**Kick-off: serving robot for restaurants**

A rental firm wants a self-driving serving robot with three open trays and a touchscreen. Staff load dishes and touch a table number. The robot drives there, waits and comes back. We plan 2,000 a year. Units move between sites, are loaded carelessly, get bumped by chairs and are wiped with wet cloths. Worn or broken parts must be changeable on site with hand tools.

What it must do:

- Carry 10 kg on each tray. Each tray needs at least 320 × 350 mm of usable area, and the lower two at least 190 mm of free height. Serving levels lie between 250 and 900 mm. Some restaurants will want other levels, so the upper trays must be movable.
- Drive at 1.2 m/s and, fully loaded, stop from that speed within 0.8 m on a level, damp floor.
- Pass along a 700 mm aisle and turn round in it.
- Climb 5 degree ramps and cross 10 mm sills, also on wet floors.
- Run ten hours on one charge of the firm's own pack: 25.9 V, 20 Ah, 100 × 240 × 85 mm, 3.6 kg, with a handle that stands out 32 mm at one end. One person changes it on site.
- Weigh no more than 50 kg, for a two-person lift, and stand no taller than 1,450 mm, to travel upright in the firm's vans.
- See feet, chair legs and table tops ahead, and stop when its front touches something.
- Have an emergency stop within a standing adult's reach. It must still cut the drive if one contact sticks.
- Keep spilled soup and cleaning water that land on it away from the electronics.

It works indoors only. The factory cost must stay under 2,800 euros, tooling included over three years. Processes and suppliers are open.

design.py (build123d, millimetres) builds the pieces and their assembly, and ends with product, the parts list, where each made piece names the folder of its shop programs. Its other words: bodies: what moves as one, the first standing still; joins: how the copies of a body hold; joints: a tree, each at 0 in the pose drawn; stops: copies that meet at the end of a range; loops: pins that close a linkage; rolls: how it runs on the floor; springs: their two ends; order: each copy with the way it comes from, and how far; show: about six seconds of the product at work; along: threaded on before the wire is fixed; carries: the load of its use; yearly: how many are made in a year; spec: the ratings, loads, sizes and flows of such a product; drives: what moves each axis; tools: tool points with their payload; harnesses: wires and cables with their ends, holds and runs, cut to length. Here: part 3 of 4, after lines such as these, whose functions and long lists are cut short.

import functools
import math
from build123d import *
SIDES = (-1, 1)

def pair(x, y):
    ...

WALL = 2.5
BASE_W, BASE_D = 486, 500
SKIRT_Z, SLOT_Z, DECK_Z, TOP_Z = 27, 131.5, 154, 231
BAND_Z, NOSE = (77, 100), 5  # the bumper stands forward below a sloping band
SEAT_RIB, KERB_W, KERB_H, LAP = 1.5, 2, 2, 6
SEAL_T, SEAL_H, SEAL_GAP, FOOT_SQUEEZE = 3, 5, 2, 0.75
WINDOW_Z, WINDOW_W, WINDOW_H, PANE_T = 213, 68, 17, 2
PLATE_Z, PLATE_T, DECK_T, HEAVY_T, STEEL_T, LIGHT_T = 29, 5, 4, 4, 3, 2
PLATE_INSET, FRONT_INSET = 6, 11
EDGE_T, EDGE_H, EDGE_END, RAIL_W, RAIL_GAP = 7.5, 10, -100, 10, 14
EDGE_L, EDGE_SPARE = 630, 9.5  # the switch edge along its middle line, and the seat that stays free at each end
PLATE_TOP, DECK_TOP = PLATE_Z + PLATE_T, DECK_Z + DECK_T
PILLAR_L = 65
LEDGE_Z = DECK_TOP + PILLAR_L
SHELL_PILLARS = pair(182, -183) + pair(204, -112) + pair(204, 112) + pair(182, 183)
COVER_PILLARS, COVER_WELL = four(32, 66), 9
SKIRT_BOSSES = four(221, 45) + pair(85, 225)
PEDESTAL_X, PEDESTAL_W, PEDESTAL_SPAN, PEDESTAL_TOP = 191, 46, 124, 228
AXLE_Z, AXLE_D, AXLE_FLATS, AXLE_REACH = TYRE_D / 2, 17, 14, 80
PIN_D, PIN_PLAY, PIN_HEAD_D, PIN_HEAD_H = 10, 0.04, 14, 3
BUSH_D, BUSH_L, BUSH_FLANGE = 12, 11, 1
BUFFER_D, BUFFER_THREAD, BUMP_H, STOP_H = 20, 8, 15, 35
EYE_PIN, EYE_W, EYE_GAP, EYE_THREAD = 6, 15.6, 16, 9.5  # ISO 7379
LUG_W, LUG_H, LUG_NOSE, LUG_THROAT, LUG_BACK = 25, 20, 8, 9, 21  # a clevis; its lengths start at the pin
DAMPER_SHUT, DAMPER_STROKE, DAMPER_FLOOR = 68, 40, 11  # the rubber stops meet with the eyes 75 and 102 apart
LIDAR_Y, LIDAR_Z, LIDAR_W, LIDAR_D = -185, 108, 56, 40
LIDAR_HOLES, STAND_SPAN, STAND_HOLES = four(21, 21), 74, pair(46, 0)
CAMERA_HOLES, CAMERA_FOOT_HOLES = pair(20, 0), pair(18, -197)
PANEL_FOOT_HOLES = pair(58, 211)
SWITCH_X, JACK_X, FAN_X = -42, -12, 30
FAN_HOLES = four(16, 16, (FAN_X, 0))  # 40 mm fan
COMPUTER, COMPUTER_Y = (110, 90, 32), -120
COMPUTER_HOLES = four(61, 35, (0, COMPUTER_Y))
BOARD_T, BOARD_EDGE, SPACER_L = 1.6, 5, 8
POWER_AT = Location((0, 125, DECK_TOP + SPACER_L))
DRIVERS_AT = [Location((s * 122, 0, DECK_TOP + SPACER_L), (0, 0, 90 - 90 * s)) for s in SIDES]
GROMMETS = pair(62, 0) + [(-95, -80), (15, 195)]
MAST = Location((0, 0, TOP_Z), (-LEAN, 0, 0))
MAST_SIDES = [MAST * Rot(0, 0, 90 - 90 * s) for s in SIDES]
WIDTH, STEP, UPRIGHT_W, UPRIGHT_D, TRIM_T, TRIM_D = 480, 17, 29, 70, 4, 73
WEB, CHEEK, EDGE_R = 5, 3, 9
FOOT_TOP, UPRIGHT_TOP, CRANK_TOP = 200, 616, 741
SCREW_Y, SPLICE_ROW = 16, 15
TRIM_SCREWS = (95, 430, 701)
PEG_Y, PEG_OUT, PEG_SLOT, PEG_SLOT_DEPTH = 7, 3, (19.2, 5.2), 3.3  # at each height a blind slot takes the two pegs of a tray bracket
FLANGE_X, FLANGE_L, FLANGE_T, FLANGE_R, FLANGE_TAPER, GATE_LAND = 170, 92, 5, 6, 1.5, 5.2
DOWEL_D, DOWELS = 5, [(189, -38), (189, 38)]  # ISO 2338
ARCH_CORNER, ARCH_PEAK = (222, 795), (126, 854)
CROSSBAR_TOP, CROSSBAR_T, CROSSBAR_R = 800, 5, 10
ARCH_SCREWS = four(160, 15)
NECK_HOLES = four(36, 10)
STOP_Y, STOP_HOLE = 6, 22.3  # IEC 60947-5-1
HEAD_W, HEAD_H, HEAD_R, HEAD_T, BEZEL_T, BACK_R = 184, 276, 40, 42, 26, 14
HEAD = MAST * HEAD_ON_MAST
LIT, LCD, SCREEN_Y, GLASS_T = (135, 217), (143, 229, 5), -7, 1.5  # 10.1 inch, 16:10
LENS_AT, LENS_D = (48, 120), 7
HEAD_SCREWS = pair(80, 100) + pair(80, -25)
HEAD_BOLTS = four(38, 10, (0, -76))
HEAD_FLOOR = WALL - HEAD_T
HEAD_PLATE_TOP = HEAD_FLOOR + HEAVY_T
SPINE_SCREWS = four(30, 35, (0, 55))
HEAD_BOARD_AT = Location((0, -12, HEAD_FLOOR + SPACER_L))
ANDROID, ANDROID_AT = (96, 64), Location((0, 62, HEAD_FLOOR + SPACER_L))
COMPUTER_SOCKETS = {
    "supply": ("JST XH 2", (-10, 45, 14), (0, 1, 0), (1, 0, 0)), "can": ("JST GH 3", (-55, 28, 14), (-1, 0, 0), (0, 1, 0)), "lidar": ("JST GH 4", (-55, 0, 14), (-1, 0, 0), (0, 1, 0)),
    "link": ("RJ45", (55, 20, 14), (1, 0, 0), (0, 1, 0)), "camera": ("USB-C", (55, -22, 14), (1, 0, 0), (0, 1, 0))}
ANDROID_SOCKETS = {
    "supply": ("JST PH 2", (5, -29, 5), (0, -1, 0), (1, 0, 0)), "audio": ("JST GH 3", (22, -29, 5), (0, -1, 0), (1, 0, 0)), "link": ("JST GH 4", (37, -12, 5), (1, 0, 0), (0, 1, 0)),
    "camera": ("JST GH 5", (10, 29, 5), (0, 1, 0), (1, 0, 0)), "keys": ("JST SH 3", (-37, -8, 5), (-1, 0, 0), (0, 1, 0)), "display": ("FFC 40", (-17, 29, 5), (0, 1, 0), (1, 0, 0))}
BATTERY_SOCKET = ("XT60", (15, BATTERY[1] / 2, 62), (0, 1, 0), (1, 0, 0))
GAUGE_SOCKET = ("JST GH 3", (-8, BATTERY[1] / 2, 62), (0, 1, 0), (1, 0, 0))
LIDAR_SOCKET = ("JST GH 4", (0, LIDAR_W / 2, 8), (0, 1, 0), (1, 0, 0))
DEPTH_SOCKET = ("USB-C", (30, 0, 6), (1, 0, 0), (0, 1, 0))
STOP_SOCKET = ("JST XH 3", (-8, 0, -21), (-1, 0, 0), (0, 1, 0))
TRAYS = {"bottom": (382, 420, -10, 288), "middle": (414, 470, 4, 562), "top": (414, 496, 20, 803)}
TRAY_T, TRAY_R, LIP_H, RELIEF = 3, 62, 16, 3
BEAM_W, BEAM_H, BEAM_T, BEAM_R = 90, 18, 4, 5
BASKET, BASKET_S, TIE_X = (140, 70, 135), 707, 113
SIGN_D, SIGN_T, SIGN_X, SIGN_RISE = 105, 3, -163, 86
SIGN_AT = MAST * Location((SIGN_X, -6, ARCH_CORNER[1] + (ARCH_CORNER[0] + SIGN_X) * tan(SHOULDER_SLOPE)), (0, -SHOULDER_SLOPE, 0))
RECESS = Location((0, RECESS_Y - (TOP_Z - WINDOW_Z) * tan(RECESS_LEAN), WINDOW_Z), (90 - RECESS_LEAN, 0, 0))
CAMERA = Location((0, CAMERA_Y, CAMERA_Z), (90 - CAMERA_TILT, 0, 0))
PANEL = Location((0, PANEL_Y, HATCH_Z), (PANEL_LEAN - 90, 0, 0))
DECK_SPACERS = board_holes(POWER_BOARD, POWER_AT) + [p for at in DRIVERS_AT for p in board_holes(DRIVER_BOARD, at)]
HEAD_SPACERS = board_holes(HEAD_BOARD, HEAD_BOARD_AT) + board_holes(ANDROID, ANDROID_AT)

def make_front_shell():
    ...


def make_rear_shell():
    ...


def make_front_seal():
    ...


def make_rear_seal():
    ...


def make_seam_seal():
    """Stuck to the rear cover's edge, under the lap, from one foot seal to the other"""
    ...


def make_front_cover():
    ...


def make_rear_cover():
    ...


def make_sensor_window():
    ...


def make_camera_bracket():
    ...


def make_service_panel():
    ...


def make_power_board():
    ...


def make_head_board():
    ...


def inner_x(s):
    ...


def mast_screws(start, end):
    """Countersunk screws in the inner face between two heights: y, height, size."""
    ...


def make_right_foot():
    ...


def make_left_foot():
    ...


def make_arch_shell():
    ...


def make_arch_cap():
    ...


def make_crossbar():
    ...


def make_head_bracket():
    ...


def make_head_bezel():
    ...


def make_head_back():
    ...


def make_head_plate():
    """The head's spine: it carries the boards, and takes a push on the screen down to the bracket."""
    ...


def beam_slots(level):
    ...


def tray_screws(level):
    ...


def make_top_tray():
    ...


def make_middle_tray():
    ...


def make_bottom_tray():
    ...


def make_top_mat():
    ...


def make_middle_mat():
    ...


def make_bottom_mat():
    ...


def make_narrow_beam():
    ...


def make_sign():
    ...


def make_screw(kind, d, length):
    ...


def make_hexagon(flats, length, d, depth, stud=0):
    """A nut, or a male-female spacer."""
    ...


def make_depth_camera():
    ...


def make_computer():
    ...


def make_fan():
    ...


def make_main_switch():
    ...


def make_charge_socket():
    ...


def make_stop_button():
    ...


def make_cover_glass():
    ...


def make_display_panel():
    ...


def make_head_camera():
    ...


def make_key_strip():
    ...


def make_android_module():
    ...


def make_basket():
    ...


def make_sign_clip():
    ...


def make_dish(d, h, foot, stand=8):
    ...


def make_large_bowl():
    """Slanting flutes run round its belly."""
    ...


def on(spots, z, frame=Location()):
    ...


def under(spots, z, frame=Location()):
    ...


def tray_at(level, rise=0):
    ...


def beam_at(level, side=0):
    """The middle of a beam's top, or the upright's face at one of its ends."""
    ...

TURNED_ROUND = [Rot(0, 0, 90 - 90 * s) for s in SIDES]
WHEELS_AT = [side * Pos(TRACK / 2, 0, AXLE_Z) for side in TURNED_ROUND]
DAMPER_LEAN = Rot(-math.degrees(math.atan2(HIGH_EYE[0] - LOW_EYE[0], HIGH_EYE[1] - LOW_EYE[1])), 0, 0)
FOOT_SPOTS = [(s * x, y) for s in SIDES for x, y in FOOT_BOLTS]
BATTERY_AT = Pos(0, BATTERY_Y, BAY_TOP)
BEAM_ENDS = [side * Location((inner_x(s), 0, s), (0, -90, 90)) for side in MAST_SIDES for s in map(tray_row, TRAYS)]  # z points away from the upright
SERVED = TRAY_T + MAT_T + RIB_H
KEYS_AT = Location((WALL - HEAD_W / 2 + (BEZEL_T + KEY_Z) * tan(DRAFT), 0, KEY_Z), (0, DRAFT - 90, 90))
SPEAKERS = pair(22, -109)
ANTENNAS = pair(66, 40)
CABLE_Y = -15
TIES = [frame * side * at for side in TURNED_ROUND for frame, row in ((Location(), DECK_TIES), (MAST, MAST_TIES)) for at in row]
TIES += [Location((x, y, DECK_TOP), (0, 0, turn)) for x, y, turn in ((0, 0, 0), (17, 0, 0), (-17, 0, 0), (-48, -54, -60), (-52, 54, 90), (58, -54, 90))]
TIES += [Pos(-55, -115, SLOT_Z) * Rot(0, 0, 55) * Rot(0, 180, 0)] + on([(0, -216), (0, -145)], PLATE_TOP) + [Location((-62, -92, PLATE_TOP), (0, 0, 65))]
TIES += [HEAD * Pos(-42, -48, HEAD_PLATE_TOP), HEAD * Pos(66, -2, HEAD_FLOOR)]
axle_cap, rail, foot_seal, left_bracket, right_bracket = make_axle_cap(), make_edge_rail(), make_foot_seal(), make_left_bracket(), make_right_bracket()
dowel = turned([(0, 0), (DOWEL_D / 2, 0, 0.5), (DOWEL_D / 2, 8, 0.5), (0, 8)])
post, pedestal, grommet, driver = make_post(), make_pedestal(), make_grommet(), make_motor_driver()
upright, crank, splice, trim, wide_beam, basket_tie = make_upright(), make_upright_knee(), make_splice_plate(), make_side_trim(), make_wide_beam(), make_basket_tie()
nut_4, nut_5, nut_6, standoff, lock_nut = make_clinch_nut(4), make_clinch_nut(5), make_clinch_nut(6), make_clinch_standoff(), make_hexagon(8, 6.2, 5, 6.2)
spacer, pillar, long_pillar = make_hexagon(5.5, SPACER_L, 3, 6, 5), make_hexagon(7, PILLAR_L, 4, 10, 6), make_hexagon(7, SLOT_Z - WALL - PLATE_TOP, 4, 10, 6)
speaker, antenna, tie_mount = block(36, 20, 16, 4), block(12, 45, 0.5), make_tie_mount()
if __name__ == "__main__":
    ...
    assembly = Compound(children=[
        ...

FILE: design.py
        *[at * make_screw("TAPPING", 3.5, 13) for at in on(SKIRT_BOSSES, DECK_TOP)],  # Skirt screw
        *[at * grommet for at in on(GROMMETS, DECK_Z)],  # Grommet
        *[side * Pos(PEDESTAL_X, 0, DECK_TOP) * pedestal for side in TURNED_ROUND],  # Pedestal
        *[at * nut_6 for at in under(FOOT_SPOTS, PEDESTAL_TOP - HEAVY_T)],  # Foot nut
        *[at * dowel for side in TURNED_ROUND for at in on(DOWELS, PEDESTAL_TOP - HEAVY_T, side)],  # Foot dowel
        *[at * spacer for at in on(DECK_SPACERS, DECK_TOP)],  # Board spacer
        POWER_AT * make_power_board(),  # Power board-1
        *[at * driver for at in DRIVERS_AT],  # Motor driver
        *[at * make_screw("ISO7380", 3, 6) for at in on(DECK_SPACERS, DECK_TOP + SPACER_L + BOARD_T)],  # Board screw
        Pos(0, COMPUTER_Y, DECK_TOP) * make_computer(),  # Navigation computer-1
        *[at * make_screw("ISO7380", 4, 6) for at in on(COMPUTER_HOLES + CAMERA_FOOT_HOLES + PANEL_FOOT_HOLES, DECK_TOP + LIGHT_T)],  # Deck screw
        Location() * make_camera_bracket(),  # Camera bracket-1
        CAMERA * make_depth_camera(),  # Depth camera-1
        *[at * make_screw("ISO7380", 3, 6) for at in under(CAMERA_HOLES, -LIGHT_T, CAMERA)],  # Camera screw

        Location() * make_service_panel(),  # Service panel-1
        PANEL * Pos(SWITCH_X, 0, 0) * make_main_switch(),  # Main switch-1
        PANEL * Pos(JACK_X, 0, 0) * make_charge_socket(),  # Charge socket-1
        PANEL * Pos(JACK_X, 0, -LIGHT_T - 4) * make_hexagon(13, 4, 8, 4),  # Socket nut-1
        PANEL * Pos(FAN_X, 0, -LIGHT_T) * make_fan(),  # Fan-1
        *[at * make_screw("ISO7380", 3, 8) for at in on(FAN_HOLES, 0, PANEL)],  # Fan screw
        *[at * pillar for at in on(SHELL_PILLARS + COVER_PILLARS, DECK_TOP)],  # Pillar
        Location() * make_front_shell(),  # Front shell-1
        RECESS * Pos(0, 0, -WALL - PANE_T) * make_sensor_window(),  # Sensor window-1
        Location() * make_rear_shell(),  # Rear shell-1
        *[at * make_screw("ISO7380", 4, 8) for at in on(SHELL_PILLARS, LEDGE_Z + WALL)],  # Shell screw
        Location() * make_front_seal(),  # Front seal-1
        Location() * make_rear_seal(),  # Rear seal-1
        Pos(0, SEAL_GAP / 2, TOP_Z + KERB_H) * make_seam_seal(),  # Seam seal-1
        *[side * Pos(0, 0, PEDESTAL_TOP) * foot_seal for side in TURNED_ROUND],  # Foot seal
        Location() * make_front_cover(),  # Front cover-1
        Location() * make_rear_cover(),  # Rear cover-1
        *[at * make_screw("ISO7380", 4, 8) for at in on(COVER_PILLARS, LEDGE_Z + WALL)],  # Cover screw
        Pos(0, 0, TOP_Z) * make_left_foot(),  # Left foot-1
        Pos(0, 0, TOP_Z) * make_right_foot(),  # Right foot-1
        *[at * make_screw("ISO4762", 6, 16) for at in on(FOOT_SPOTS, PEDESTAL_TOP + FLANGE_T)],  # Foot bolt
        *[side * upright for side in MAST_SIDES],  # Upright
        *[side * crank for side in MAST_SIDES],  # Upright knee
        *[side * Location((inner_x(s) + WEB, 0, s), (0, 90, 0)) * splice for side in MAST_SIDES for s in (FOOT_TOP, UPRIGHT_TOP)],  # Splice plate
        *[side * Location((inner_x(s), y, s), (0, -90, 0)) * make_screw("ISO10642", 5, 10) for side in MAST_SIDES for y, s, d in mast_screws(0, CRANK_TOP) if d == 5],  # Mast screw
        *[side * trim for side in MAST_SIDES],  # Side trim
        *[side * Location((inner_x(s), 0, s), (0, -90, 0)) * make_screw("ISO10642", 3.5, 16) for side in MAST_SIDES for s in TRIM_SCREWS],  # Trim screw
        MAST * make_arch_shell(),  # Arch shell-1
        MAST * make_crossbar(),  # Crossbar-1
        MAST * make_head_bracket(),  # Head bracket-1
        *[at * make_screw("ISO7380", 5, 10) for at in on(NECK_HOLES, CROSSBAR_TOP + HEAVY_T, MAST)],  # Neck screw
        MAST * make_arch_cap(),  # Arch cap-1
        *[at * make_screw("TAPPING", 3.5, 19) for at in under(ARCH_SCREWS, CROSSBAR_TOP - CROSSBAR_T - WALL, MAST)],  # Arch screw
        MAST * Pos(0, STOP_Y, ARCH_PEAK[1]) * make_stop_button(),  # Stop button-1
        MAST * Pos(0, STOP_Y, ARCH_PEAK[1] - WALL - 5) * make_hexagon(27, 5, 22, 5),  # Stop nut-1
        HEAD * make_head_back(),  # Head back-1
        HEAD * Pos(0, 0, HEAD_FLOOR) * make_head_plate(),  # Head plate-1
        *[at * standoff for at in on(HEAD_SPACERS, HEAD_FLOOR, HEAD)],  # Head standoff
        *[at * make_screw("ISO7380", 4, 12) for at in on(HEAD_BOLTS, HEAD_PLATE_TOP, HEAD)],  # Head bolt
        *[at * make_screw("ISO7380", 4, 8) for at in under(SPINE_SCREWS, -HEAD_T, HEAD)],  # Spine screw
        HEAD * HEAD_BOARD_AT * make_head_board(),  # Head board-1
        HEAD * ANDROID_AT * make_android_module(),  # Android module-1
        *[at * make_screw("ISO7380", 3, 6) for at in on(HEAD_SPACERS, HEAD_FLOOR + SPACER_L + BOARD_T, HEAD)],  # Module screw
        *[at * speaker for at in on(SPEAKERS, HEAD_PLATE_TOP, HEAD)],  # Speaker
        *[at * antenna for at in on(ANTENNAS, HEAD_FLOOR, HEAD)],  # Antenna
        HEAD * make_head_bezel(),  # Head bezel-1
        HEAD * make_cover_glass(),  # Cover glass-1
        HEAD * make_display_panel(),  # Display panel-1
        HEAD * Pos(*LENS_AT, -GLASS_T - 2) * make_head_camera(),  # Head camera-1
        HEAD * KEYS_AT * make_key_strip(),  # Key strip-1
        *[at * make_screw("TAPPING", 3.5, 13) for at in under(HEAD_SCREWS, -BEZEL_T - WALL, HEAD)],  # Head screw
        *[at * tie_mount for at in TIES],  # Tie mount
        beam_at("bottom") * make_narrow_beam(),  # Narrow beam-1
        *[beam_at(level) * wide_beam for level in ("middle", "top")],  # Wide beam
        *[beam_at(level, -1) * left_bracket for level in TRAYS],  # Left bracket
        *[beam_at(level, 1) * right_bracket for level in TRAYS],  # Right bracket
        *[at * dowel for end in BEAM_ENDS for at in on(pair(PEG_Y, 0), -PEG_OUT, end)],  # Bracket peg
        *[at * make_screw("ISO7380", 5, 10) for end in BEAM_ENDS for at in on(pair(SCREW_Y, 0), BEAM_T, end)],  # Tab screw
        *[at * nut_5 for s in SIDES for level in TRAYS for at in under([p for p in beam_slots(level) if s * p[0] > 0], -2 * BEAM_T, beam_at(level))],  # Beam nut
        *[at * make_screw("ISO7380", 5, 12) for level in TRAYS for at in on(beam_slots(level), 0, beam_at(level))],  # Beam screw
        tray_at("bottom") * make_bottom_tray(),  # Bottom tray-1
        tray_at("middle") * make_middle_tray(),  # Middle tray-1
        tray_at("top") * make_top_tray(),  # Top tray-1
        *[at * make_screw("ISO10642", 4, 10) for level in TRAYS for at in on(tray_screws(level), TRAY_T, tray_at(level))],  # Tray screw
        *[at * nut_4 for level in TRAYS for at in under(tray_screws(level), -BEAM_T, tray_at(level))],  # Tray nut
        tray_at("bottom", TRAY_T) * make_bottom_mat(),  # Bottom mat-1
        tray_at("middle", TRAY_T) * make_middle_mat(),  # Middle mat-1
        tray_at("top", TRAY_T) * make_top_mat(),  # Top mat-1
        MAST * Pos(0, (TRIM_D + BASKET[1]) / 2, BASKET_S) * make_basket(),  # Basket-1
        *[MAST * Pos(s * TIE_X, 0, 0) * basket_tie for s in SIDES],  # Basket tie
        SIGN_AT * make_sign_clip(),  # Sign clip-1
        SIGN_AT * Location((0, SIGN_T / 2, SIGN_RISE), (90, 0, 0)) * make_sign(),  # Sign-1
        tray_at("top", SERVED) * Pos(-69, -130, 0) * make_dish(222, 48, 86, 17),  # Wide dish-1
        tray_at("top", SERVED) * Pos(115, -160, 0) * make_dish(132, 57, 74),  # Black bowl-1
        tray_at("middle", SERVED) * Pos(-78, -105, 0) * make_large_bowl(),  # Large bowl-1
        tray_at("middle", SERVED) * Pos(119, -125, 0) * make_dish(145, 48, 80),  # Small bowl-1
    ])


def made(folder, material, finish, **more):
    return {"folder": folder, "material": material, "finish": finish, **more}


def unit(name, material, finish, grams, **more):
    return {"bought": name, "material": material, "finish": finish, "grams": grams, **more}


PITCH = {3: 0.5, 3.5: -1.3, 4: 0.7, 5: 0.8, 6: 1, 22: 1}


def thread(d, start, end, spots=((0, 0),), male=False):
    return [{"male": male, "d": d, "pitch": PITCH[d], "from": [x, y, start], "to": [x, y, end]} for x, y in spots]


def copies(name, last, first=1):
    return [f"{name}-{k}" for k in range(first, last + 1)]


def spot(frame, *point):
    return [round(v, 2) for v in (frame * Pos(*point)).position]


def way_in(frame, *direction):
    return [round(v, 5) for v in (frame * Pos(*direction)).position - frame.position]


def put(names, way=None, travel=30, frame=Location()):
    step = {"put": [names] if isinstance(names, str) else names}
    return {**step, "from": way_in(frame, *way), "travel": travel} if way else step


def caster_on(k):
    """The fork is swivelled aside for the driver."""
    screws = copies("Caster screw", 4 * k, 4 * k - 3)
    return put([f"Caster {part}-{k}" for part in ("plate", "fork", "wheel")], BELOW, 70), *({"put": screws[j::2], "path": [[0, 0, -12.5], [s * 16, 0, 0], [0, 0, -80]]} for j, s in enumerate(SIDES))


def group(name, *steps):
    return {"group": name, "steps": list(steps)}


def stator_parts(k):
    return [f"Motor stator-{k}", f"Motor encoder-{k}", *copies("Motor winding", 2 * k, 2 * k - 1), *copies("Bearing inner ring", 2 * k, 2 * k - 1)]


def rotor_parts(k):
    return [f"Motor rotor-{k}", f"Motor magnets-{k}", f"Tyre-{k}", *copies("Bearing outer ring", 2 * k, 2 * k - 1)]


STEEL, STRONG_STEEL, SHEET_ALU, CASTING = "mild steel S235", "structural steel S355", "aluminium 5052-H32", "aluminium A380"
GREY, WHITE, DARK, BLACK = "#56626a", "#eef1f2", "#30363a", "#17191b"
HUB_MOTOR = "brushless hub servo motor 24 V 150 W, 5.5 inch, 3 N m rated, 9 N m peak, 4096-count encoder, IP54"
CASTER = "swivel plate castor 63 mm, polyurethane, ball bearings, 40 kg"
DAMPER = f"hydraulic damper 14 mm with two eyes, {DAMPER_SHUT} mm shut, stroke {DAMPER_STROKE} mm, 0.25 N s/mm"  # soft enough for the spring to put the tyre down behind a sill
SPONGE = f"closed-cell silicone sponge strip {SEAL_T} x {SEAL_H}, self-adhesive, cut to length from the roll"
DISPLAY = "touch display 10.1 inch 1280 x 800, 5 V 3 W, with bonded cover glass"
STOP = "emergency stop button 22 mm, latching, 2 NC with a common feed, 30 V 3 A"
ABOVE, BELOW, FRONT, BEHIND = (0, 0, 1), (0, 0, -1), (0, -1, 0), (0, 1, 0)
HANDS = [(1, "left", -1), (2, "right", 1)]
CORNERS = list(enumerate(("front left", "front right", "rear left", "rear right"), 1))
BEAMS = ["Narrow beam-1", *copies("Wide beam", 2)]
BRACKETS = list(enumerate(copies("Left bracket", 3) + copies("Right bracket", 3), 1))

PIECES = {
    "Bottom plate": made("bottom_plate", STRONG_STEEL, "black paint"),
    "Caster bridge": made("caster_bridge", STEEL, "zinc steel"),
    "Pivot bracket": made("pivot_bracket", STEEL, "zinc steel"),
    "Swing arm": made("swing_arm", STRONG_STEEL, "zinc steel"),
    "Damper lug": made("damper_lug", "aluminium 6061-T6", "aluminium"),
    "Axle clamp": made("axle_clamp", "aluminium 6061-T6", "aluminium"),
    "Axle cap": made("axle_cap", STRONG_STEEL, "zinc steel"),
    "Edge rail": made("edge_rail", STEEL, "zinc steel"),
    "Pivot pin": made("pivot_pin", "stainless steel 303", "stainless steel"),
    "Spring": made("spring", "spring steel", "blackened steel"),
    "Post": made("post", "aluminium 6061-T6", "aluminium"),
    "Deck": made("deck", SHEET_ALU, "black paint"),
    "Pedestal": made("pedestal", STEEL, "zinc steel"),
    "Battery bay": made("battery_bay", STEEL, "zinc steel"),
    "Battery strap": made("battery_strap", STEEL, "zinc steel"),
    "Battery door": made("battery_door", STEEL, f"{GREY} paint"),
    "Battery pad": made("battery_pad", "foam", "black foam"),
    "Lidar stand": made("lidar_stand", SHEET_ALU, "aluminium"),
    "Camera bracket": made("camera_bracket", SHEET_ALU, "aluminium"),
    "Service panel": made("service_panel", SHEET_ALU, "black paint"),
    "Power board": made("power_board", "FR4", "green"),
    "Motor driver": made("motor_driver", "FR4", "green"),
    "Head board": made("head_board", "FR4", "green"),
    "Front skirt": made("front_skirt", "ABS", f"{GREY} plastic"),
    "Rear skirt": made("rear_skirt", "ABS", f"{GREY} plastic"),
    "Slot liner": made("slot_liner", "ABS", f"{BLACK} plastic"),
    "Front shell": made("front_shell", "ABS", f"{GREY} plastic"),
    "Rear shell": made("rear_shell", "ABS", f"{WHITE} plastic"),
    "Front cover": made("front_cover", "ABS", f"{DARK} plastic"),
    "Rear cover": made("rear_cover", "ABS", f"{DARK} plastic"),
    "Foot seal": made("foot_seal", "foam", f"{DARK} foam"),  # closed-cell silicone sponge
    **{name: unit(SPONGE, "foam", f"{DARK} foam", grams) for name, grams in (("Front seal", 3), ("Rear seal", 4), ("Seam seal", 1.5))},
    "Cover screw": unit("sealing screw M4 x 8, button head with a captive seal under it", "steel", "blackened steel", 1.2, threads=thread(4, 0, -8, male=True)),
    "Sensor window": made("sensor_window", "acrylic", f"{BLACK} plastic"),
    "Left foot": made("left_foot", CASTING, f"{GREY} paint"),
    "Right foot": made("right_foot", CASTING, f"{GREY} paint"),
    "Upright": made("upright", "aluminium 6063-T6", f"{GREY} paint"),
    "Upright knee": made("upright_knee", CASTING, f"{GREY} paint"),
    "Splice plate": made("splice_plate", STEEL, "zinc steel"),
    "Side trim": made("side_trim", "PC-ABS", f"{WHITE} plastic"),
    "Arch shell": made("arch_shell", "PC-ABS", f"{GREY} plastic"),
    "Arch cap": made("arch_cap", "PC-ABS", f"{WHITE} plastic"),
    "Crossbar": made("crossbar", STEEL, "zinc steel"),
    "Head bracket": made("head_bracket", STEEL, "zinc steel"),
    "Head back": made("head_back", "PC-ABS", f"{WHITE} plastic"),
    "Head bezel": made("head_bezel", "PC-ABS", "#8b949b plastic"),
    "Head plate": made("head_plate", SHEET_ALU, "aluminium"),
    "Wide beam": made("wide_beam", SHEET_ALU, f"{DARK} paint"),
    "Narrow beam": made("narrow_beam", SHEET_ALU, f"{DARK} paint"),
    "Left bracket": made("left_bracket", SHEET_ALU, f"{DARK} paint"),
    "Right bracket": made("right_bracket", SHEET_ALU, f"{DARK} paint"),
    **{f"{level.title()} tray": made(f"{level}_tray", SHEET_ALU, f"{DARK} paint") for level in TRAYS},
    **{f"{level.title()} mat": made(f"{level}_mat", "silicone", "#383d40 rubber") for level in TRAYS},
    "Sign": made("sign", "PET", "#3fd0dc plastic"),
    "Motor stator": unit(HUB_MOTOR, "steel", "steel", 1150),
    "Motor winding": unit(HUB_MOTOR, "copper", "copper", 90),
    "Motor encoder": unit(HUB_MOTOR, "FR4", "green", 10),
    "Bearing inner ring": unit(HUB_MOTOR, "steel", "steel", 15),
    "Bearing outer ring": unit(HUB_MOTOR, "steel", "steel", 24),
    "Motor magnets": unit(HUB_MOTOR, "steel", "chrome", 140),
    "Motor rotor": unit(HUB_MOTOR, "aluminium", "aluminium", 910),
    "Tyre": unit(HUB_MOTOR, "rubber", "black rubber", 300),
    "Damper body": unit(DAMPER, "steel", "black paint", 45),
    "Damper rod": unit(DAMPER, "steel", "chrome", 14),
    "Damper screw": unit(f"shoulder screw ISO 7379 {EYE_PIN} x {LUG_W}, M5", "steel", "blackened steel", 9, threads=thread(5, 0, -EYE_THREAD, male=True)),
    "Switch edge": unit(f"safety switch edge {EDGE_T} x {EDGE_H} x {EDGE_L}, self-adhesive, with 8k2 end resistor", "rubber", "black rubber", 45),
    "Caster plate": unit(CASTER, "steel", "zinc steel", 110),
    "Caster fork": unit(CASTER, "steel", "zinc steel", 100),
    "Caster wheel": unit(CASTER, "polyurethane", "dark grey plastic", 90),
    "Pivot bush": unit(f"flanged polymer plain bush {PIN_D} x {BUSH_D} x {BUSH_L + BUSH_FLANGE}", "acetal (POM)", "dark grey plastic", 0.5),
    "Bump stop": unit("rubber buffer 20 x 15, tapped M6", "rubber", "black rubber", 10, threads=thread(6, 0, BUFFER_THREAD)),
    **{name: unit(f"rubber buffer {BUFFER_D} x {STOP_H}, tapped M6", "rubber", "black rubber", 18, threads=thread(6, 0, BUFFER_THREAD)) for name in ("Deck stop", "Droop stop")},
    "Battery": unit("lithium-ion battery pack 7S 25.9 V 20 Ah with protection board, thermistor, SMBus gauge and handle", "plastic", "blue plastic", 3600),
    "Lidar": unit("2D time-of-flight lidar 5 V 1.5 W, 25 m", "plastic", "#2b2e31 plastic", 110, threads=thread(3, 0, 8, LIDAR_HOLES)),
    "Depth camera": unit("stereo depth camera USB 5 V 2 W, field 90 x 65 degrees", "aluminium", "black plastic", 30, threads=thread(3, 0, 6, CAMERA_HOLES)),
    "Navigation computer": unit("fanless navigation computer 12 V 10 W with inertial unit, CAN and Ethernet", "aluminium", "aluminium", 450),
    "Fan": unit("fan 40 x 10, 12 V 0.7 W, M3 inserts", "plastic", "black plastic", 15, threads=thread(3, 0, -10, [(x - FAN_X, y) for x, y in FAN_HOLES])),
    "Main switch": {"bought": "SWITCH rocker"},
    "Charge socket": {"bought": "JACK 5.5x2.1"},
    "Socket nut": {"bought": "ISO4035 M8x1"},
    "Stop button": unit(STOP, "plastic", "red plastic", 35, threads=thread(22, 0, -12, male=True)),
    "Stop nut": unit("panel nut M22 x 1", "plastic", "black plastic", 2, threads=thread(22, 0, 5)),
    "Cover glass": unit(DISPLAY, "glass", "#3c454e plastic", 70),
    "Display panel": unit(DISPLAY, "glass", "#bfe0fa plastic", 300),
    "Android module": unit("Android computer module 5 V 4 W, 2 GB, 16 GB, Wi-Fi", "FR4", "steel", 70),
    "Head camera": unit("camera module USB 5 V 0.5 W", "plastic", "black plastic", 4),
    "Key strip": unit("two-key side switch strip, self-adhesive", "plastic", "dark grey plastic", 4),
    "Speaker": unit("box speaker 4 ohm 3 W, self-adhesive", "plastic", "black plastic", 14),
    "Antenna": unit("Wi-Fi film antenna, self-adhesive", "plastic", "black plastic", 1),
    "Tie mount": unit("self-adhesive cable tie mount 16 x 16", "PA6", "white plastic", 0.6),
    "Grommet": unit("rubber grommet 26 x 22 for 4 mm sheet", "rubber", "black rubber", 3),
    "Board spacer": unit("hexagon spacer M3 x 8 male-female", "brass", "brass", 1.5, threads=thread(3, 0, -5, male=True) + thread(3, SPACER_L, SPACER_L - 6)),
    "Pillar": unit("hexagon spacer M4 x 65 male-female", "steel", "zinc steel", 21, threads=thread(4, 0, -6, male=True) + thread(4, PILLAR_L, PILLAR_L - 10)),
    "Long pillar": unit("hexagon spacer M4 x 95 male-female", "steel", "zinc steel", 31, threads=thread(4, 0, -6, male=True) + thread(4, 95, 85)),
    "Trim screw": unit("countersunk thread-forming screw 3.5 x 16", "steel", "blackened steel", 1, threads=thread(3.5, -2, -16, male=True)),
    "Basket": unit("perforated hanging basket 140 x 70 x 135", "PP", "#e6e9df plastic", 90),
    "Basket tie": unit("cable tie 2.5 x 350", "PA6", "white plastic", 1, flexible=True),
    "Sign clip": unit("sign clip on a self-adhesive foot", "PC", "#e4e8ea plastic", 8),
    "Wide dish": unit("china dish 222", "ceramic", "#e5dfca plastic", 450, prop=True),
    "Black bowl": unit("china bowl 132", "ceramic", "black plastic", 220, prop=True, inside="white plastic"),
    "Large bowl": unit("china bowl 225", "ceramic", "white plastic", 520, prop=True),
    "Small bowl": unit("china bowl 145", "ceramic", "white plastic", 230, prop=True),
    **{name: {"bought": size, "finish": "blackened steel"} for name, size in {
        "Mast screw": "ISO10642 M5x10", "Tab screw": "ISO7380 M5x10", "Liner screw": "ISO7380 M4x12"}.items()},
    "Foot bolt": {"bought": "ISO4762 M6x16", "finish": "zinc steel"},
    **{name: {"bought": size} for size, names in {
        "ISO7380 M3x6": ("Board screw", "Module screw", "Camera screw"), "ISO7380 M3x8": ("Lidar screw", "Fan screw"), "ISO7380 M4x6": ("Deck screw",),
        "ISO7380 M4x8": ("Strap screw", "Stand screw", "Shell screw", "Spine screw"), "ISO7380 M4x10": ("Rail screw", "Door screw"), "ISO7380 M4x12": ("Head bolt",),
        "ISO7380 M5x8": ("Bracket screw",), "ISO7380 M5x10": ("Bridge screw", "Neck screw"), "ISO7380 M5x12": ("Beam screw",), "ISO7380 M5x16": ("Lug screw",),
        "ISO7380 M6x10": ("Bump screw",), "ISO7380 M6x12": ("Droop screw",), "ISO7380 M6x16": ("Post screw",),
        "ISO4762 M6x12": ("Caster screw",), "ISO4762 M5x16": ("Arm screw",), "ISO4762 M5x40": ("Clamp screw",), "ISO7040 M5": ("Damper nut",),
        "TAPPING 3.5x13": ("Skirt screw", "Head screw"), "TAPPING 3.5x19": ("Arch screw",),
        "CLINCH M4": ("Tray nut", "Door nut"), "CLINCH M5": ("Beam nut",), "CLINCH M6": ("Caster nut", "Foot nut"),
        "STANDOFF M3x8": ("Head standoff",), "ISO10642 M4x10": ("Tray screw",), "DIN6799 8": ("Circlip",), "ISO2338 5x8": ("Foot dowel", "Bracket dowel", "Bracket peg")}.items() for name in names},
}

# Machine screws without a lock nut come with a locking patch on the thread
JOINS = [
    # Nuts and standoffs are self-clinching: pressing makes the sheet flow into an undercut under their knurl or head
    *[[name, "Battery bay-1", "press"] for name in copies("Door nut", 2)],
    *[[f"Caster nut-{k + 1}", f"Caster bridge-{k // 4 + 1}", "press"] for k in range(16)],
    *[[f"Foot nut-{k + 1}", f"Pedestal-{k // 4 + 1}", "press"] for k in range(8)],
    *[[f"Foot dowel-{k + 1}", f"Pedestal-{k // 2 + 1}", "press"] for k in range(4)],
    *[[f"Pivot bush-{k + 1}", f"Axle clamp-{k // 2 + 1}", "press"] for k in range(4)],
    *[[name, "Bottom plate-1", "press"] for name in copies("Bracket dowel", 4)],
    *[[name, "Head plate-1", "press"] for name in copies("Head standoff", 8)],
    *[[name, beam, "press"] for k, beam in enumerate(BEAMS) for name in copies("Tray nut", 4 * k + 4, 4 * k + 1)],
    *[[name, bracket, "press"] for k, bracket in BRACKETS for kind in ("Bracket peg", "Beam nut") for name in copies(kind, 2 * k, 2 * k - 1)],
    *[[f"{level.title()} mat-1", f"{level.title()} tray-1", "rests"] for level in TRAYS],
    *[[f"Circlip-{k}", f"Pivot pin-{k}", "snap"] for k in (1, 2)],
    *[[name, "Deck-1", "snap"] for name in copies("Grommet", len(GROMMETS))],  # squeezed in until the groove takes the sheet
    ["Main switch-1", "Service panel-1", "snap"],
    *[[f"Foot seal-{k}", f"{hand.title()} foot-1", "glue"] for k, hand, s in HANDS],  # bedded in silicone sealant
    # From here on "glue" is adhesive tape
    *[[name, host, "glue"] for name, host in zip(copies("Tie mount", len(TIES)), [
        *[host for k, hand, s in HANDS for host in 2 * ["Deck-1"] + 2 * [f"{hand.title()} foot-1"] + 3 * [f"Upright-{k}"] + [f"Splice plate-{2 * k}"] + 2 * ["Crossbar-1"]],
        *6 * ["Deck-1"], "Slot liner-1", *3 * ["Bottom plate-1"], "Head plate-1", "Head back-1"])],
    ["Sensor window-1", "Front shell-1", "glue"],
    ["Front seal-1", "Front shell-1", "glue"], ["Rear seal-1", "Rear shell-1", "glue"], ["Seam seal-1", "Rear cover-1", "glue"],
    ["Battery pad-1", "Battery door-1", "glue"],
    *[["Switch edge-1", seat, "glue"] for seat in ("Bottom plate-1", *copies("Edge rail", 2))],
    *[[name, "Head bezel-1", "glue"] for name in ("Cover glass-1", "Head camera-1", "Key strip-1")],
    *[[name, "Head plate-1", "glue"] for name in copies("Speaker", 2)],
    *[[name, "Head back-1", "glue"] for name in copies("Antenna", 2)],
    *[[name, other, "tie"] for name in copies("Basket tie", 2) for other in ("Basket-1", "Arch cap-1")],
    ["Sign clip-1", "Arch cap-1", "glue"],
    ["Sign clip-1", "Sign-1", "clamp"],
    *[[f"{dish}-1", f"{level} mat-1", "rests"] for dish, level in (("Wide dish", "Top"), ("Black bowl", "Top"), ("Large bowl", "Middle"), ("Small bowl", "Middle"))],
]

ORDER = [
    put("Bottom plate-1"), put(copies("Bracket dowel", 4), ABOVE),
    *[step for k, corner in CORNERS for step in (
        group(f"{corner} caster", put(f"Caster bridge-{k}"), put(copies("Caster nut", 4 * k, 4 * k - 3), ABOVE), *caster_on(k)),
        put(f"@{corner} caster", ABOVE, 60))],
    put(copies("Bridge screw", 16), ABOVE, 70),
    put(copies("Pivot bracket", 2) + copies("Droop stop", 2) + copies("Edge rail", 2) + copies("Tie mount", 30, 28), ABOVE, 70), put(copies("Droop screw", 2), BELOW),
    put(copies("Bracket screw", 8) + copies("Rail screw", 8), ABOVE, 90), put("Switch edge-1", FRONT, 160),
    *[step for k, hand, s in HANDS for step in (
        group(f"{hand} drive", put(f"Axle clamp-{k}"), put(f"Pivot bush-{2 * k - 1}", (-1, 0, 0)), put(f"Pivot bush-{2 * k}", (1, 0, 0)),
              put(f"Swing arm-{k}", ABOVE), put([*copies("Arm screw", 2 * k, 2 * k - 1), f"Bump stop-{k}"], ABOVE, 40), put([f"Droop screw-{k + 2}", f"Damper lug-{k}"], BELOW),
              put(copies("Lug screw", 2 * k, 2 * k - 1), ABOVE),
              put(stator_parts(k) + rotor_parts(k), BELOW, 80), put(f"Axle cap-{k}", BELOW, 80), put(copies("Clamp screw", 4 * k, 4 * k - 3), BELOW, 80)),
        put(f"@{hand} drive", ABOVE, 120), put(f"Pivot pin-{k}", (s, 0, 0), 140), put(f"Circlip-{k}", ABOVE, 60),
        put([f"Damper body-{k}", f"Damper rod-{k}"], ABOVE, 40, DAMPER_LEAN), put(f"Damper screw-{k}", (s, 0, 0), 40), put(f"Damper nut-{k}", (-s, 0, 0)))],
    group("bay", put("Battery bay-1"), put(copies("Door nut", 2), FRONT, 10)), put("@bay", ABOVE, 120), put("Battery strap-1", ABOVE, 120),
    group("lidar", put("Lidar stand-1"), put("Lidar-1", ABOVE), put(copies("Lidar screw", 4), BELOW, 90)),
    put("@lidar", ABOVE, 120),
    put(copies("Strap screw", 4) + copies("Stand screw", 2), ABOVE, 130),
    put(copies("Post", 4) + copies("Long pillar", 2) + copies("Spring", 2), ABOVE, 130),
    put(copies("Post screw", 4), BELOW, 50),
    group("liner", put("Slot liner-1"), put("Tie mount-27", BELOW)),
    put("Front skirt-1", FRONT, 300), put("@liner", ABOVE), put(copies("Liner screw", 2), ABOVE, 40),
    group("deck", put("Deck-1"), put(copies("Deck stop", 2), BELOW), put(copies("Bump screw", 2), ABOVE),
          put(copies("Grommet", len(GROMMETS)), ABOVE), put(copies("Board spacer", 12), ABOVE),
          put([f"Tie mount-{k}" for k in (1, 2, 11, 12, *range(21, 27))], ABOVE), put(copies("Damper lug", 4, 3), BELOW), put(copies("Lug screw", 8, 5), ABOVE)),
    put("@deck", ABOVE, 50),  # the wheels hang free, and the nest's clamps hold the deck down on the springs until the posts' screws are in
    *[step for k, hand, s in HANDS for step in (
        group(f"{hand} pedestal", put(f"Pedestal-{k}"), put(copies("Foot nut", 4 * k, 4 * k - 3), BELOW, 80), put(copies("Foot dowel", 2 * k, 2 * k - 1), ABOVE)),
        put(f"@{hand} pedestal", ABOVE))],
    put(copies("Post screw", 8, 5), ABOVE, 90),
    *[step for k, hand, s in HANDS for step in (put(f"Damper screw-{k + 2}", (s, 0, 0), 40), put(f"Damper nut-{k + 2}", (-s, 0, 0)))],
    put(["Power board-1", "Motor driver-1", "Motor driver-2", "Navigation computer-1"], ABOVE, 80),
    put(copies("Board screw", 12), ABOVE, 80),
    group("camera", put("Camera bracket-1"), put("Depth camera-1", ABOVE, 30, CAMERA), put(copies("Camera screw", 2), BELOW, 30, CAMERA)),
    put("@camera", ABOVE, 80),
    group("service panel", put("Service panel-1"), put(["Main switch-1", "Charge socket-1"], ABOVE, 30, PANEL), put("Socket nut-1", BELOW, 30, PANEL),
          put("Fan-1", BELOW, 30, PANEL), put(copies("Fan screw", 4), ABOVE, 30, PANEL)),
    put("@service panel", ABOVE, 80),
    put(copies("Deck screw", 8) + copies("Pillar", 12), ABOVE, 80),
    put("Rear skirt-1", BEHIND, 300), put(copies("Skirt screw", 6), ABOVE, 80),
    *[step for k, hand, s in HANDS for step in (
        group(f"{hand} upright", put(f"Upright-{k}"), put(f"{hand.title()} foot-1", BELOW, 30, MAST), put(f"Upright knee-{k}", ABOVE, 30, MAST),
              put(copies("Splice plate", 2 * k, 2 * k - 1), (s, 0, 0)), put(copies("Mast screw", 12 * k - 4, 12 * k - 11), (-s, 0, 0), 60),
              put(copies("Tie mount", 10 * k - 2, 10 * k - 7), (s, 0, 0)), put(f"Foot seal-{k}", BELOW)),
        put(f"@{hand} upright", ABOVE))],
    put(copies("Foot bolt", 8), ABOVE),
    group("crossbar", put("Crossbar-1"), *[put(f"Tie mount-{10 * k - 1}", (s, 0, 0)) for k, hand, s in HANDS], put(["Tie mount-10", "Tie mount-20"], ABOVE, 30, MAST)),
    put("Arch shell-1", ABOVE, 30, MAST), put("@crossbar", ABOVE, 170, MAST),
    *[put(copies("Mast screw", 12 * k, 12 * k - 3), (-s, 0, 0)) for k, hand, s in HANDS],
    put("Head bracket-1", ABOVE, 60, MAST), put(copies("Neck screw", 4), ABOVE, 60, MAST),
    *[step for k, hand, s in HANDS for step in (put(f"Side trim-{k}", (s, 0, 0), 50), put(copies("Trim screw", 3 * k, 3 * k - 2), (-s, 0, 0)))],
    group("cap", put("Arch cap-1"), put("Stop button-1", ABOVE, 40, MAST), put("Stop nut-1", BELOW, 120, MAST)),
    put("@cap", (0, -0.4, 1), 130, MAST), put(copies("Arch screw", 4), BELOW, 50, MAST),
    put("Head back-1", ABOVE, 60, HEAD),
    group("head plate", put("Head plate-1"), put(copies("Head standoff", 8), BELOW, 30, HEAD), put(["Head board-1", "Android module-1", *copies("Speaker", 2)], ABOVE, 30, HEAD),
          put(copies("Module screw", 8), ABOVE, 30, HEAD)),
    put("@head plate", ABOVE, 60, HEAD), put(copies("Spine screw", 4), BELOW, 20, HEAD),
    put(copies("Head bolt", 4) + copies("Antenna", 2) + copies("Tie mount", 32, 31), ABOVE, 60, HEAD),
    group("screen", put("Head bezel-1"), {"put": ["Key strip-1"], "path": [[6, 0, 0], way_in(HEAD, 0, 0, -30)]}, put("Head camera-1", BELOW, 30, HEAD),
          put(["Cover glass-1", "Display panel-1"], ABOVE, 30, HEAD)),
    put("@screen", ABOVE, 60, HEAD), put(copies("Head screw", 4), BELOW, 35, HEAD),
    group("front shell", put("Front shell-1"), put("Sensor window-1", BELOW, 30, RECESS), put("Front seal-1", ABOVE)),
    group("rear shell", put("Rear shell-1"), put("Rear seal-1", ABOVE)),
    put("@front shell", FRONT, 300), put("@rear shell", BEHIND, 300), put(copies("Shell screw", 8), ABOVE),
    group("rear cover", put("Rear cover-1"), put("Seam seal-1", FRONT)),
    {"put": ["@rear cover"], "path": [[0, 0, 20], [0, 260, 0]]}, {"put": ["Front cover-1"], "path": [[0, 0, 20], [0, -260, 0]]}, put(copies("Cover screw", 4), ABOVE),
    *[step for (k, bracket), end in zip(BRACKETS, BEAM_ENDS) for step in (
        group(f"bracket {k}", put(bracket), put(copies("Beam nut", 2 * k, 2 * k - 1), BELOW), put(copies("Bracket peg", 2 * k, 2 * k - 1), BELOW, 30, end)),
        put(f"@bracket {k}", ABOVE, 30, end), put(copies("Tab screw", 2 * k, 2 * k - 1), ABOVE, 40, end))],
    *[step for k, level in enumerate(TRAYS) for step in (
        group(f"{level} beam", put(BEAMS[k]), put(copies("Tray nut", 4 * k + 4, 4 * k + 1), BELOW)),
        {"put": [f"@{level} beam"], "path": [[0, 0, 20], [0, -150, 0]]}, put(copies("Beam screw", 4 * k + 4, 4 * k + 1), ABOVE))],
    {"put": [f"{level.title()} tray-1" for level in TRAYS], "path": [[0, 0, 12], [0, -520, 0]]},
    put(copies("Tray screw", 12), ABOVE, 20),
    {"put": [f"{level.title()} mat-1" for level in TRAYS], "path": [[0, 0, 18], [0, -520, 0]]},
    group("door", put("Battery door-1"), put("Battery pad-1", FRONT)),
    put("Battery-1", BEHIND, 330), put("@door", BEHIND, 90), put(copies("Door screw", 2), BEHIND, 20),
    put("Basket-1", BEHIND, 150), {"put": copies("Basket tie", 2), "in_place": "tied"},
    put("Sign clip-1", ABOVE, 30, SIGN_AT), put("Sign-1", ABOVE, 30, SIGN_AT),
    {"put": ["Wide dish-1", "Black bowl-1", "Large bowl-1", "Small bowl-1"], "path": [[0, 0, 20], [0, -300, 0]]},
]


# ---------------------------------------------------------------- wiring

def plug(copy, frame, by, at, out, row, **more):
    return {"on": copy, "by": by, "at": spot(frame, *at), "out": way_in(frame, *out), "row": way_in(frame, *row), **more}


def header(board, ref, **more):
    return {"board": board, "ref": ref, **more}


def computer(socket, **more):
    return plug("Navigation computer-1", Pos(0, COMPUTER_Y, DECK_TOP), *COMPUTER_SOCKETS[socket], **more)

def android(socket, **more):
    return plug("Android module-1", HEAD * ANDROID_AT, *ANDROID_SOCKETS[socket], **more)


def ties(numbers, bundle, **more):
    return {f"t{k}": {"tie": f"Tie mount-{k}", "at": spot(TIES[k - 1], 0, 0, 5.1 + bundle / 2), "along": way_in(TIES[k - 1], 0, 1, 0), **more} for k in numbers}


def pin_to_pin(nets, size, amps=0.05):
    """Wires from end a to end b; nets holds a net and a colour for each pin in turn."""
    pins = [(k, *pin.split()) for k, pin in enumerate(nets.split(","), 1) if pin.strip()]
    return [[net, f"a.{k}", f"b.{k}", f"{size} {colour}", amps] for k, net, colour in pins]


def link(name, after, a, b, way, cover=None, **more):
    """A harness without branches."""
    return {"name": name, "after": after, "ends": {"a": a, "b": b}, "runs": [{"via": ["a", *way, "b"], **({"cover": cover} if cover else {})}], **more}


def in_head(*points):
    return [spot(HEAD, *p) for p in points]


def up_mast(k):
    """From the first tie on the deck to the one on the crossbar, on the left (1) or the right (2)."""
    low, high, first = TURNED_ROUND[k - 1], MAST_SIDES[k - 1], 10 * k - 9
    stretches = [[85, spot(low, 158, -56, 174)], [105, spot(high, 209, CABLE_Y, -25)], [102], [165, spot(high, 227, CABLE_Y, FOOT_TOP)], [102], [112], [133],
                 [150, spot(high, 212, CABLE_Y, 705)], [135, spot(high, 200, -3, 800), spot(high, 160, 0, 807)]]
    return [f"t{first}"] + [word for j, stretch in enumerate(stretches, first + 1) for word in (*stretch, f"t{j}")]


HUB, WORLD, BASE_WIRED, MAST_WIRED, HEAD_WIRED = "Power board-1", Location(), "Deck screw-1", "Neck screw-1", "Head bolt-1"
CAN = pin_to_pin("CANH yellow, CANL green, GND black, KEEP red", "AWG26", 0.1)
ENCODER = "+5V red, GND black, ENC_A white, ENC_B grey, HALL_U yellow, HALL_V green, HALL_W blue, HEAT brown"

# Rails, with their source, voltage and current:
#   BAT, VBAT    battery, 25.9 V, 11 A at rated torque, fuse 20 A; charged at 29.4 V, 4 A through a 5 A fuse, two diodes and a transistor ("Battery lead", "Charge lead")
#   LEFT, RIGHT  VBAT through relays K1 and K2 in series, 25.9 V, 5 A each, fuses 10 A ("Drive supply")
#   ON           VBAT through a 3 A fuse and the main switch, 25.9 V, 0.1 A: the relays' coils, by way of the stop button ("Switch lead", "Mast supply")
#   VSYS         VBAT through that fuse and a soft-starting transistor, 25.9 V, 1.3 A; ON starts it, and the monitor holds it until the computers have shut down ("Mast supply")
#   LOGIC        ON, VSYS or the charger, each through a diode, then through 100 ohms, 0.02 A: the monitor's 3.3 V converter
#   KEEP         VSYS through a 1 A fuse, 25.9 V, 0.1 A: the drivers' logic, gates and encoders ("CAN")
#   +12V         power board, 12 V, 1.2 A of 3 A: navigation computer ("Computer supply") and fan ("Fan lead")
#   +5V          head board, 5 V, 2 A of 3 A: Android module with display and camera ("Android supply"), amplifier ("Speaker lead")
# Each hub motor takes 5 A, 15 A at peak, from its own driver ("Motor lead"), which also reads its encoder, Hall sensors and thermistor ("Encoder lead").
# Each contact of the stop button opens the coil of one relay ("Mast supply"), and either takes the supply from both bridges; alive on KEEP, the drivers
# then brake along a ramp of 1.4 m/s2 with up to 2.8 N m, which stops the loaded robot in about 0.6 m, and a diode leads the current back to the battery.
# The power board's monitor also opens both relays when the switch edge is pressed ("Bumper lead"), the charger is plugged in or CAN falls silent.
# It reads the battery's charge, current and temperature ("Gauge lead"), and switches the robot off when it is flat.
# The charger feeds the monitor too, with the main switch off; the charge transistor stays off unless the monitor finds the pack at 0 to 45 C.
# The navigation computer feeds and reads the lidar ("Lidar lead") and the depth camera ("Camera cable"), commands the drivers and reads the
# power board ("CAN"), and talks to the Android module ("Mast link").
HARNESSES = [
    link("Battery lead", BASE_WIRED, plug("Battery-1", BATTERY_AT, *BATTERY_SOCKET, after="Battery-1"), header(HUB, "J1"),
         [170, [15, 204, 118], [15, 195, 156], [15, 195, 190], [15, 180, 213]], wires=pin_to_pin("GND black, BAT red", "AWG12 silicone", 11)),
    link("Gauge lead", BASE_WIRED, plug("Battery-1", BATTERY_AT, *GAUGE_SOCKET, after="Battery-1"), header(HUB, "J11"),
         [170, [-2, 198, 118], [14, 202, 156], [24, 200, 185], [35, 180, 196]], "twisted", wires=pin_to_pin("GND black, SDA blue, SCL yellow", "AWG28", 0.01)),
    link("Charge lead", BASE_WIRED, plug("Charge socket-1", PANEL, "solder", (JACK_X, 0, -13), BELOW, (1, 0, 0), pitch=3), header(HUB, "J2"),
         [65, [JACK_X, 180, 196]], wires=[["CHARGER", "a.1", "b.1", "AWG20 red", 4], ["GND", "a.2", "b.3", "AWG20 black", 4]]),
    link("Switch lead", BASE_WIRED, plug("Main switch-1", PANEL, "spade 4.8", (SWITCH_X, 0, -17.1), BELOW, (1, 0, 0), pitch=7), header(HUB, "J3"),
         [50, [SWITCH_X, 176, 196]], wires=pin_to_pin("ON orange, KEY red", "AWG20", 0.1)),
    link("Fan lead", BASE_WIRED, plug("Fan-1", PANEL, "lead", (FAN_X + 20, 10, -8), (1, 0, 0), (0, 1, 0), pitch=1.5), header(HUB, "J8"),
         [80, [60, 205, 182], [54, 178, 188]], "twisted", wires=pin_to_pin("+12V red, GND black", "AWG26", 0.06)),
    *[harness for k, hand, s in HANDS for harness in (
        link(f"Drive supply {hand}", BASE_WIRED, header(HUB, f"J{4 + k}", keyed="pins at this end, sockets at the other"), header(f"Motor driver-{k}", "J1"),
             [150, [s * 70, 75, 202], [s * 141, 11, 202]], "twisted", wires=pin_to_pin(f"GND black, {hand.upper()}>VM red", "AWG16 silicone", 5)),
        link(f"Motor lead {hand}", BASE_WIRED, plug(f"Motor stator-{k}", WHEELS_AT[k - 1], "lead", (-AXLE_REACH, 0, 3), (-1, 0, 0), (0, -1, 0), pitch=2.5), header(f"Motor driver-{k}", "J2"),
             [135, [s * 72, s * 3, 95], [s * 60, s * 3, 150]], wires=pin_to_pin("U yellow, V green, W blue", "AWG18 silicone", 5)),
        link(f"Encoder lead {hand}", BASE_WIRED, plug(f"Motor stator-{k}", WHEELS_AT[k - 1], "lead", (-AXLE_REACH, 0, -3), (-1, 0, 0), (0, -1, 0), pitch=1.3), header(f"Motor driver-{k}", "J3"),
             [195, [s * 64, s * -6, 95], [s * 62, s * -7, 156], [s * 75, s * -18, 194]], "braid", wires=pin_to_pin(ENCODER, "AWG28 silicone")))],
    link("Computer supply", BASE_WIRED, header(HUB, "J7"), computer("supply"), [95, [-8, 65, 186], "t21", 75], "twisted", holds=ties([21], 3.1),
         wires=pin_to_pin("+12V yellow, GND black", "AWG22", 1.1)),
    link("CAN to left drive", BASE_WIRED, computer("can"), header("Motor driver-1", "J5"), [90, [-78, -80, 182], [-112, -56, 188]], "twisted", wires=CAN[:3]),
    link("CAN to right drive", BASE_WIRED, header("Motor driver-1", "J4"), header("Motor driver-2", "J4"), [85, [-100, 54, 188], "t25", 105, [0, 46, 166], "t22", 80, "t26", 80, [100, -54, 188]],
         "twisted", holds=ties([25, 22, 26], 2.4), wires=CAN),
    link("CAN to power board", BASE_WIRED, header("Motor driver-2", "J5"), header(HUB, "J9"), [100, [100, 82, 192]], "twisted", wires=CAN),
    link("Lidar lead", "Liner screw-1", plug("Lidar-1", Pos(0, LIDAR_Y, LIDAR_Z), *LIDAR_SOCKET), computer("lidar", after=BASE_WIRED),
         [75, "t27", 145, [-90, -85, 135], [-97, -82, 160], [-90, -112, 174]], "sleeve", holds=ties([27], 2.5),
         wires=pin_to_pin("+5V red, GND black, SCAN white, SPEED green", "AWG28", 0.3)),
    link("Bumper lead", "Stand screw-1", plug("Switch edge-1", WORLD, "lead", (0, FRONT_INSET - NOSE - BASE_D / 2, PLATE_TOP + 2.5), BEHIND, (1, 0, 0), pitch=1.5), header(HUB, "J10", after=BASE_WIRED),
         [30, "t28", 75, "t29", 92, "t30", 190, [-80, -83, 70], [-91, -75, 156], [-74, -67, 174], "t24", 68, "t23", 98, [-19, 62, 186]], "sleeve",
         holds={**ties([28, 29, 30], 2.5), **ties([24, 23], 2.5, after=BASE_WIRED)},
         wires=pin_to_pin("BUMPER white, GND black", "AWG26", 0.01)),
    link("Camera cable", BASE_WIRED, plug("Depth camera-1", CAMERA, *DEPTH_SOCKET), computer("camera"), [150, [110, -185, 188]],
         cables=[{"kind": "USB cable", "d": 3.8, "from": "a", "to": "b", "amps": 0.4}]),
    {"name": "Mast supply", "after": MAST_WIRED,
     "ends": {"base": header(HUB, "J4"), "head": header("Head board-1", "J1", after=HEAD_WIRED), "stop": plug("Stop button-1", MAST * Pos(0, STOP_Y, ARCH_PEAK[1]), *STOP_SOCKET)},
     "holds": {**ties(range(1, 11), 4.5), **ties([31], 3.1, after=HEAD_WIRED)},
     "runs": [{"via": ["base", 75, [-88, 100, 188], *up_mast(1)], "cover": "braid"},
              {"via": ["t10", 140, spot(MAST, -70, 24, 812), spot(MAST, -55, 15, 842), "stop"], "cover": "twisted"},
              {"via": ["t10", 170, spot(MAST, -35, -22, 818), *in_head((-16, -76, -41), (-28, -70, -25)), "t31", 50, *in_head((-42, -26, -14)), "head"], "cover": "twisted"}],
     "wires": [["VSYS", "base.1", "head.1", "AWG22 orange", 0.6], ["GND", "base.2", "head.3", "AWG22 black", 0.6],
               ["ON", "base.3", "stop.1", "AWG24 yellow", 0.1], ["COIL1", "base.4", "stop.2", "AWG24 white", 0.05], ["COIL2", "base.5", "stop.3", "AWG24 grey", 0.05]]},
    link("Mast link", MAST_WIRED, computer("link"), android("link", after=HEAD_WIRED),
         [51, *up_mast(2), 245, spot(MAST, 35, -18, 818), *in_head((14, -76, -41), (35, -62, -14)), "t32", 72, *in_head((64, 30, -28))],
         holds={**ties(range(11, 21), 3.6), **ties([32], 3.6, after=HEAD_WIRED)},
         cables=[{"kind": "2x2x0.09 screened Ethernet cable", "d": 3.6, "from": "a", "to": "b", "cores": [
             ["TX+", "1", "1", "white", 0.02], ["TX-", "2", "2", "orange", 0.02], ["RX+", "3", "3", "yellow", 0.02], ["RX-", "6", "4", "green", 0.02]]}]),
    link("Android supply", HEAD_WIRED, header("Head board-1", "J2"), android("supply"), [40, *in_head((5, 12, -12))], wires=pin_to_pin("+5V red, GND black", "AWG24", 1.5)),
    link("Audio lead", HEAD_WIRED, header("Head board-1", "J3"), android("audio"), [38, *in_head((22, 12, -14))], wires=pin_to_pin("LINE_R red, GND black, LINE_L white", "AWG28", 0.01)),
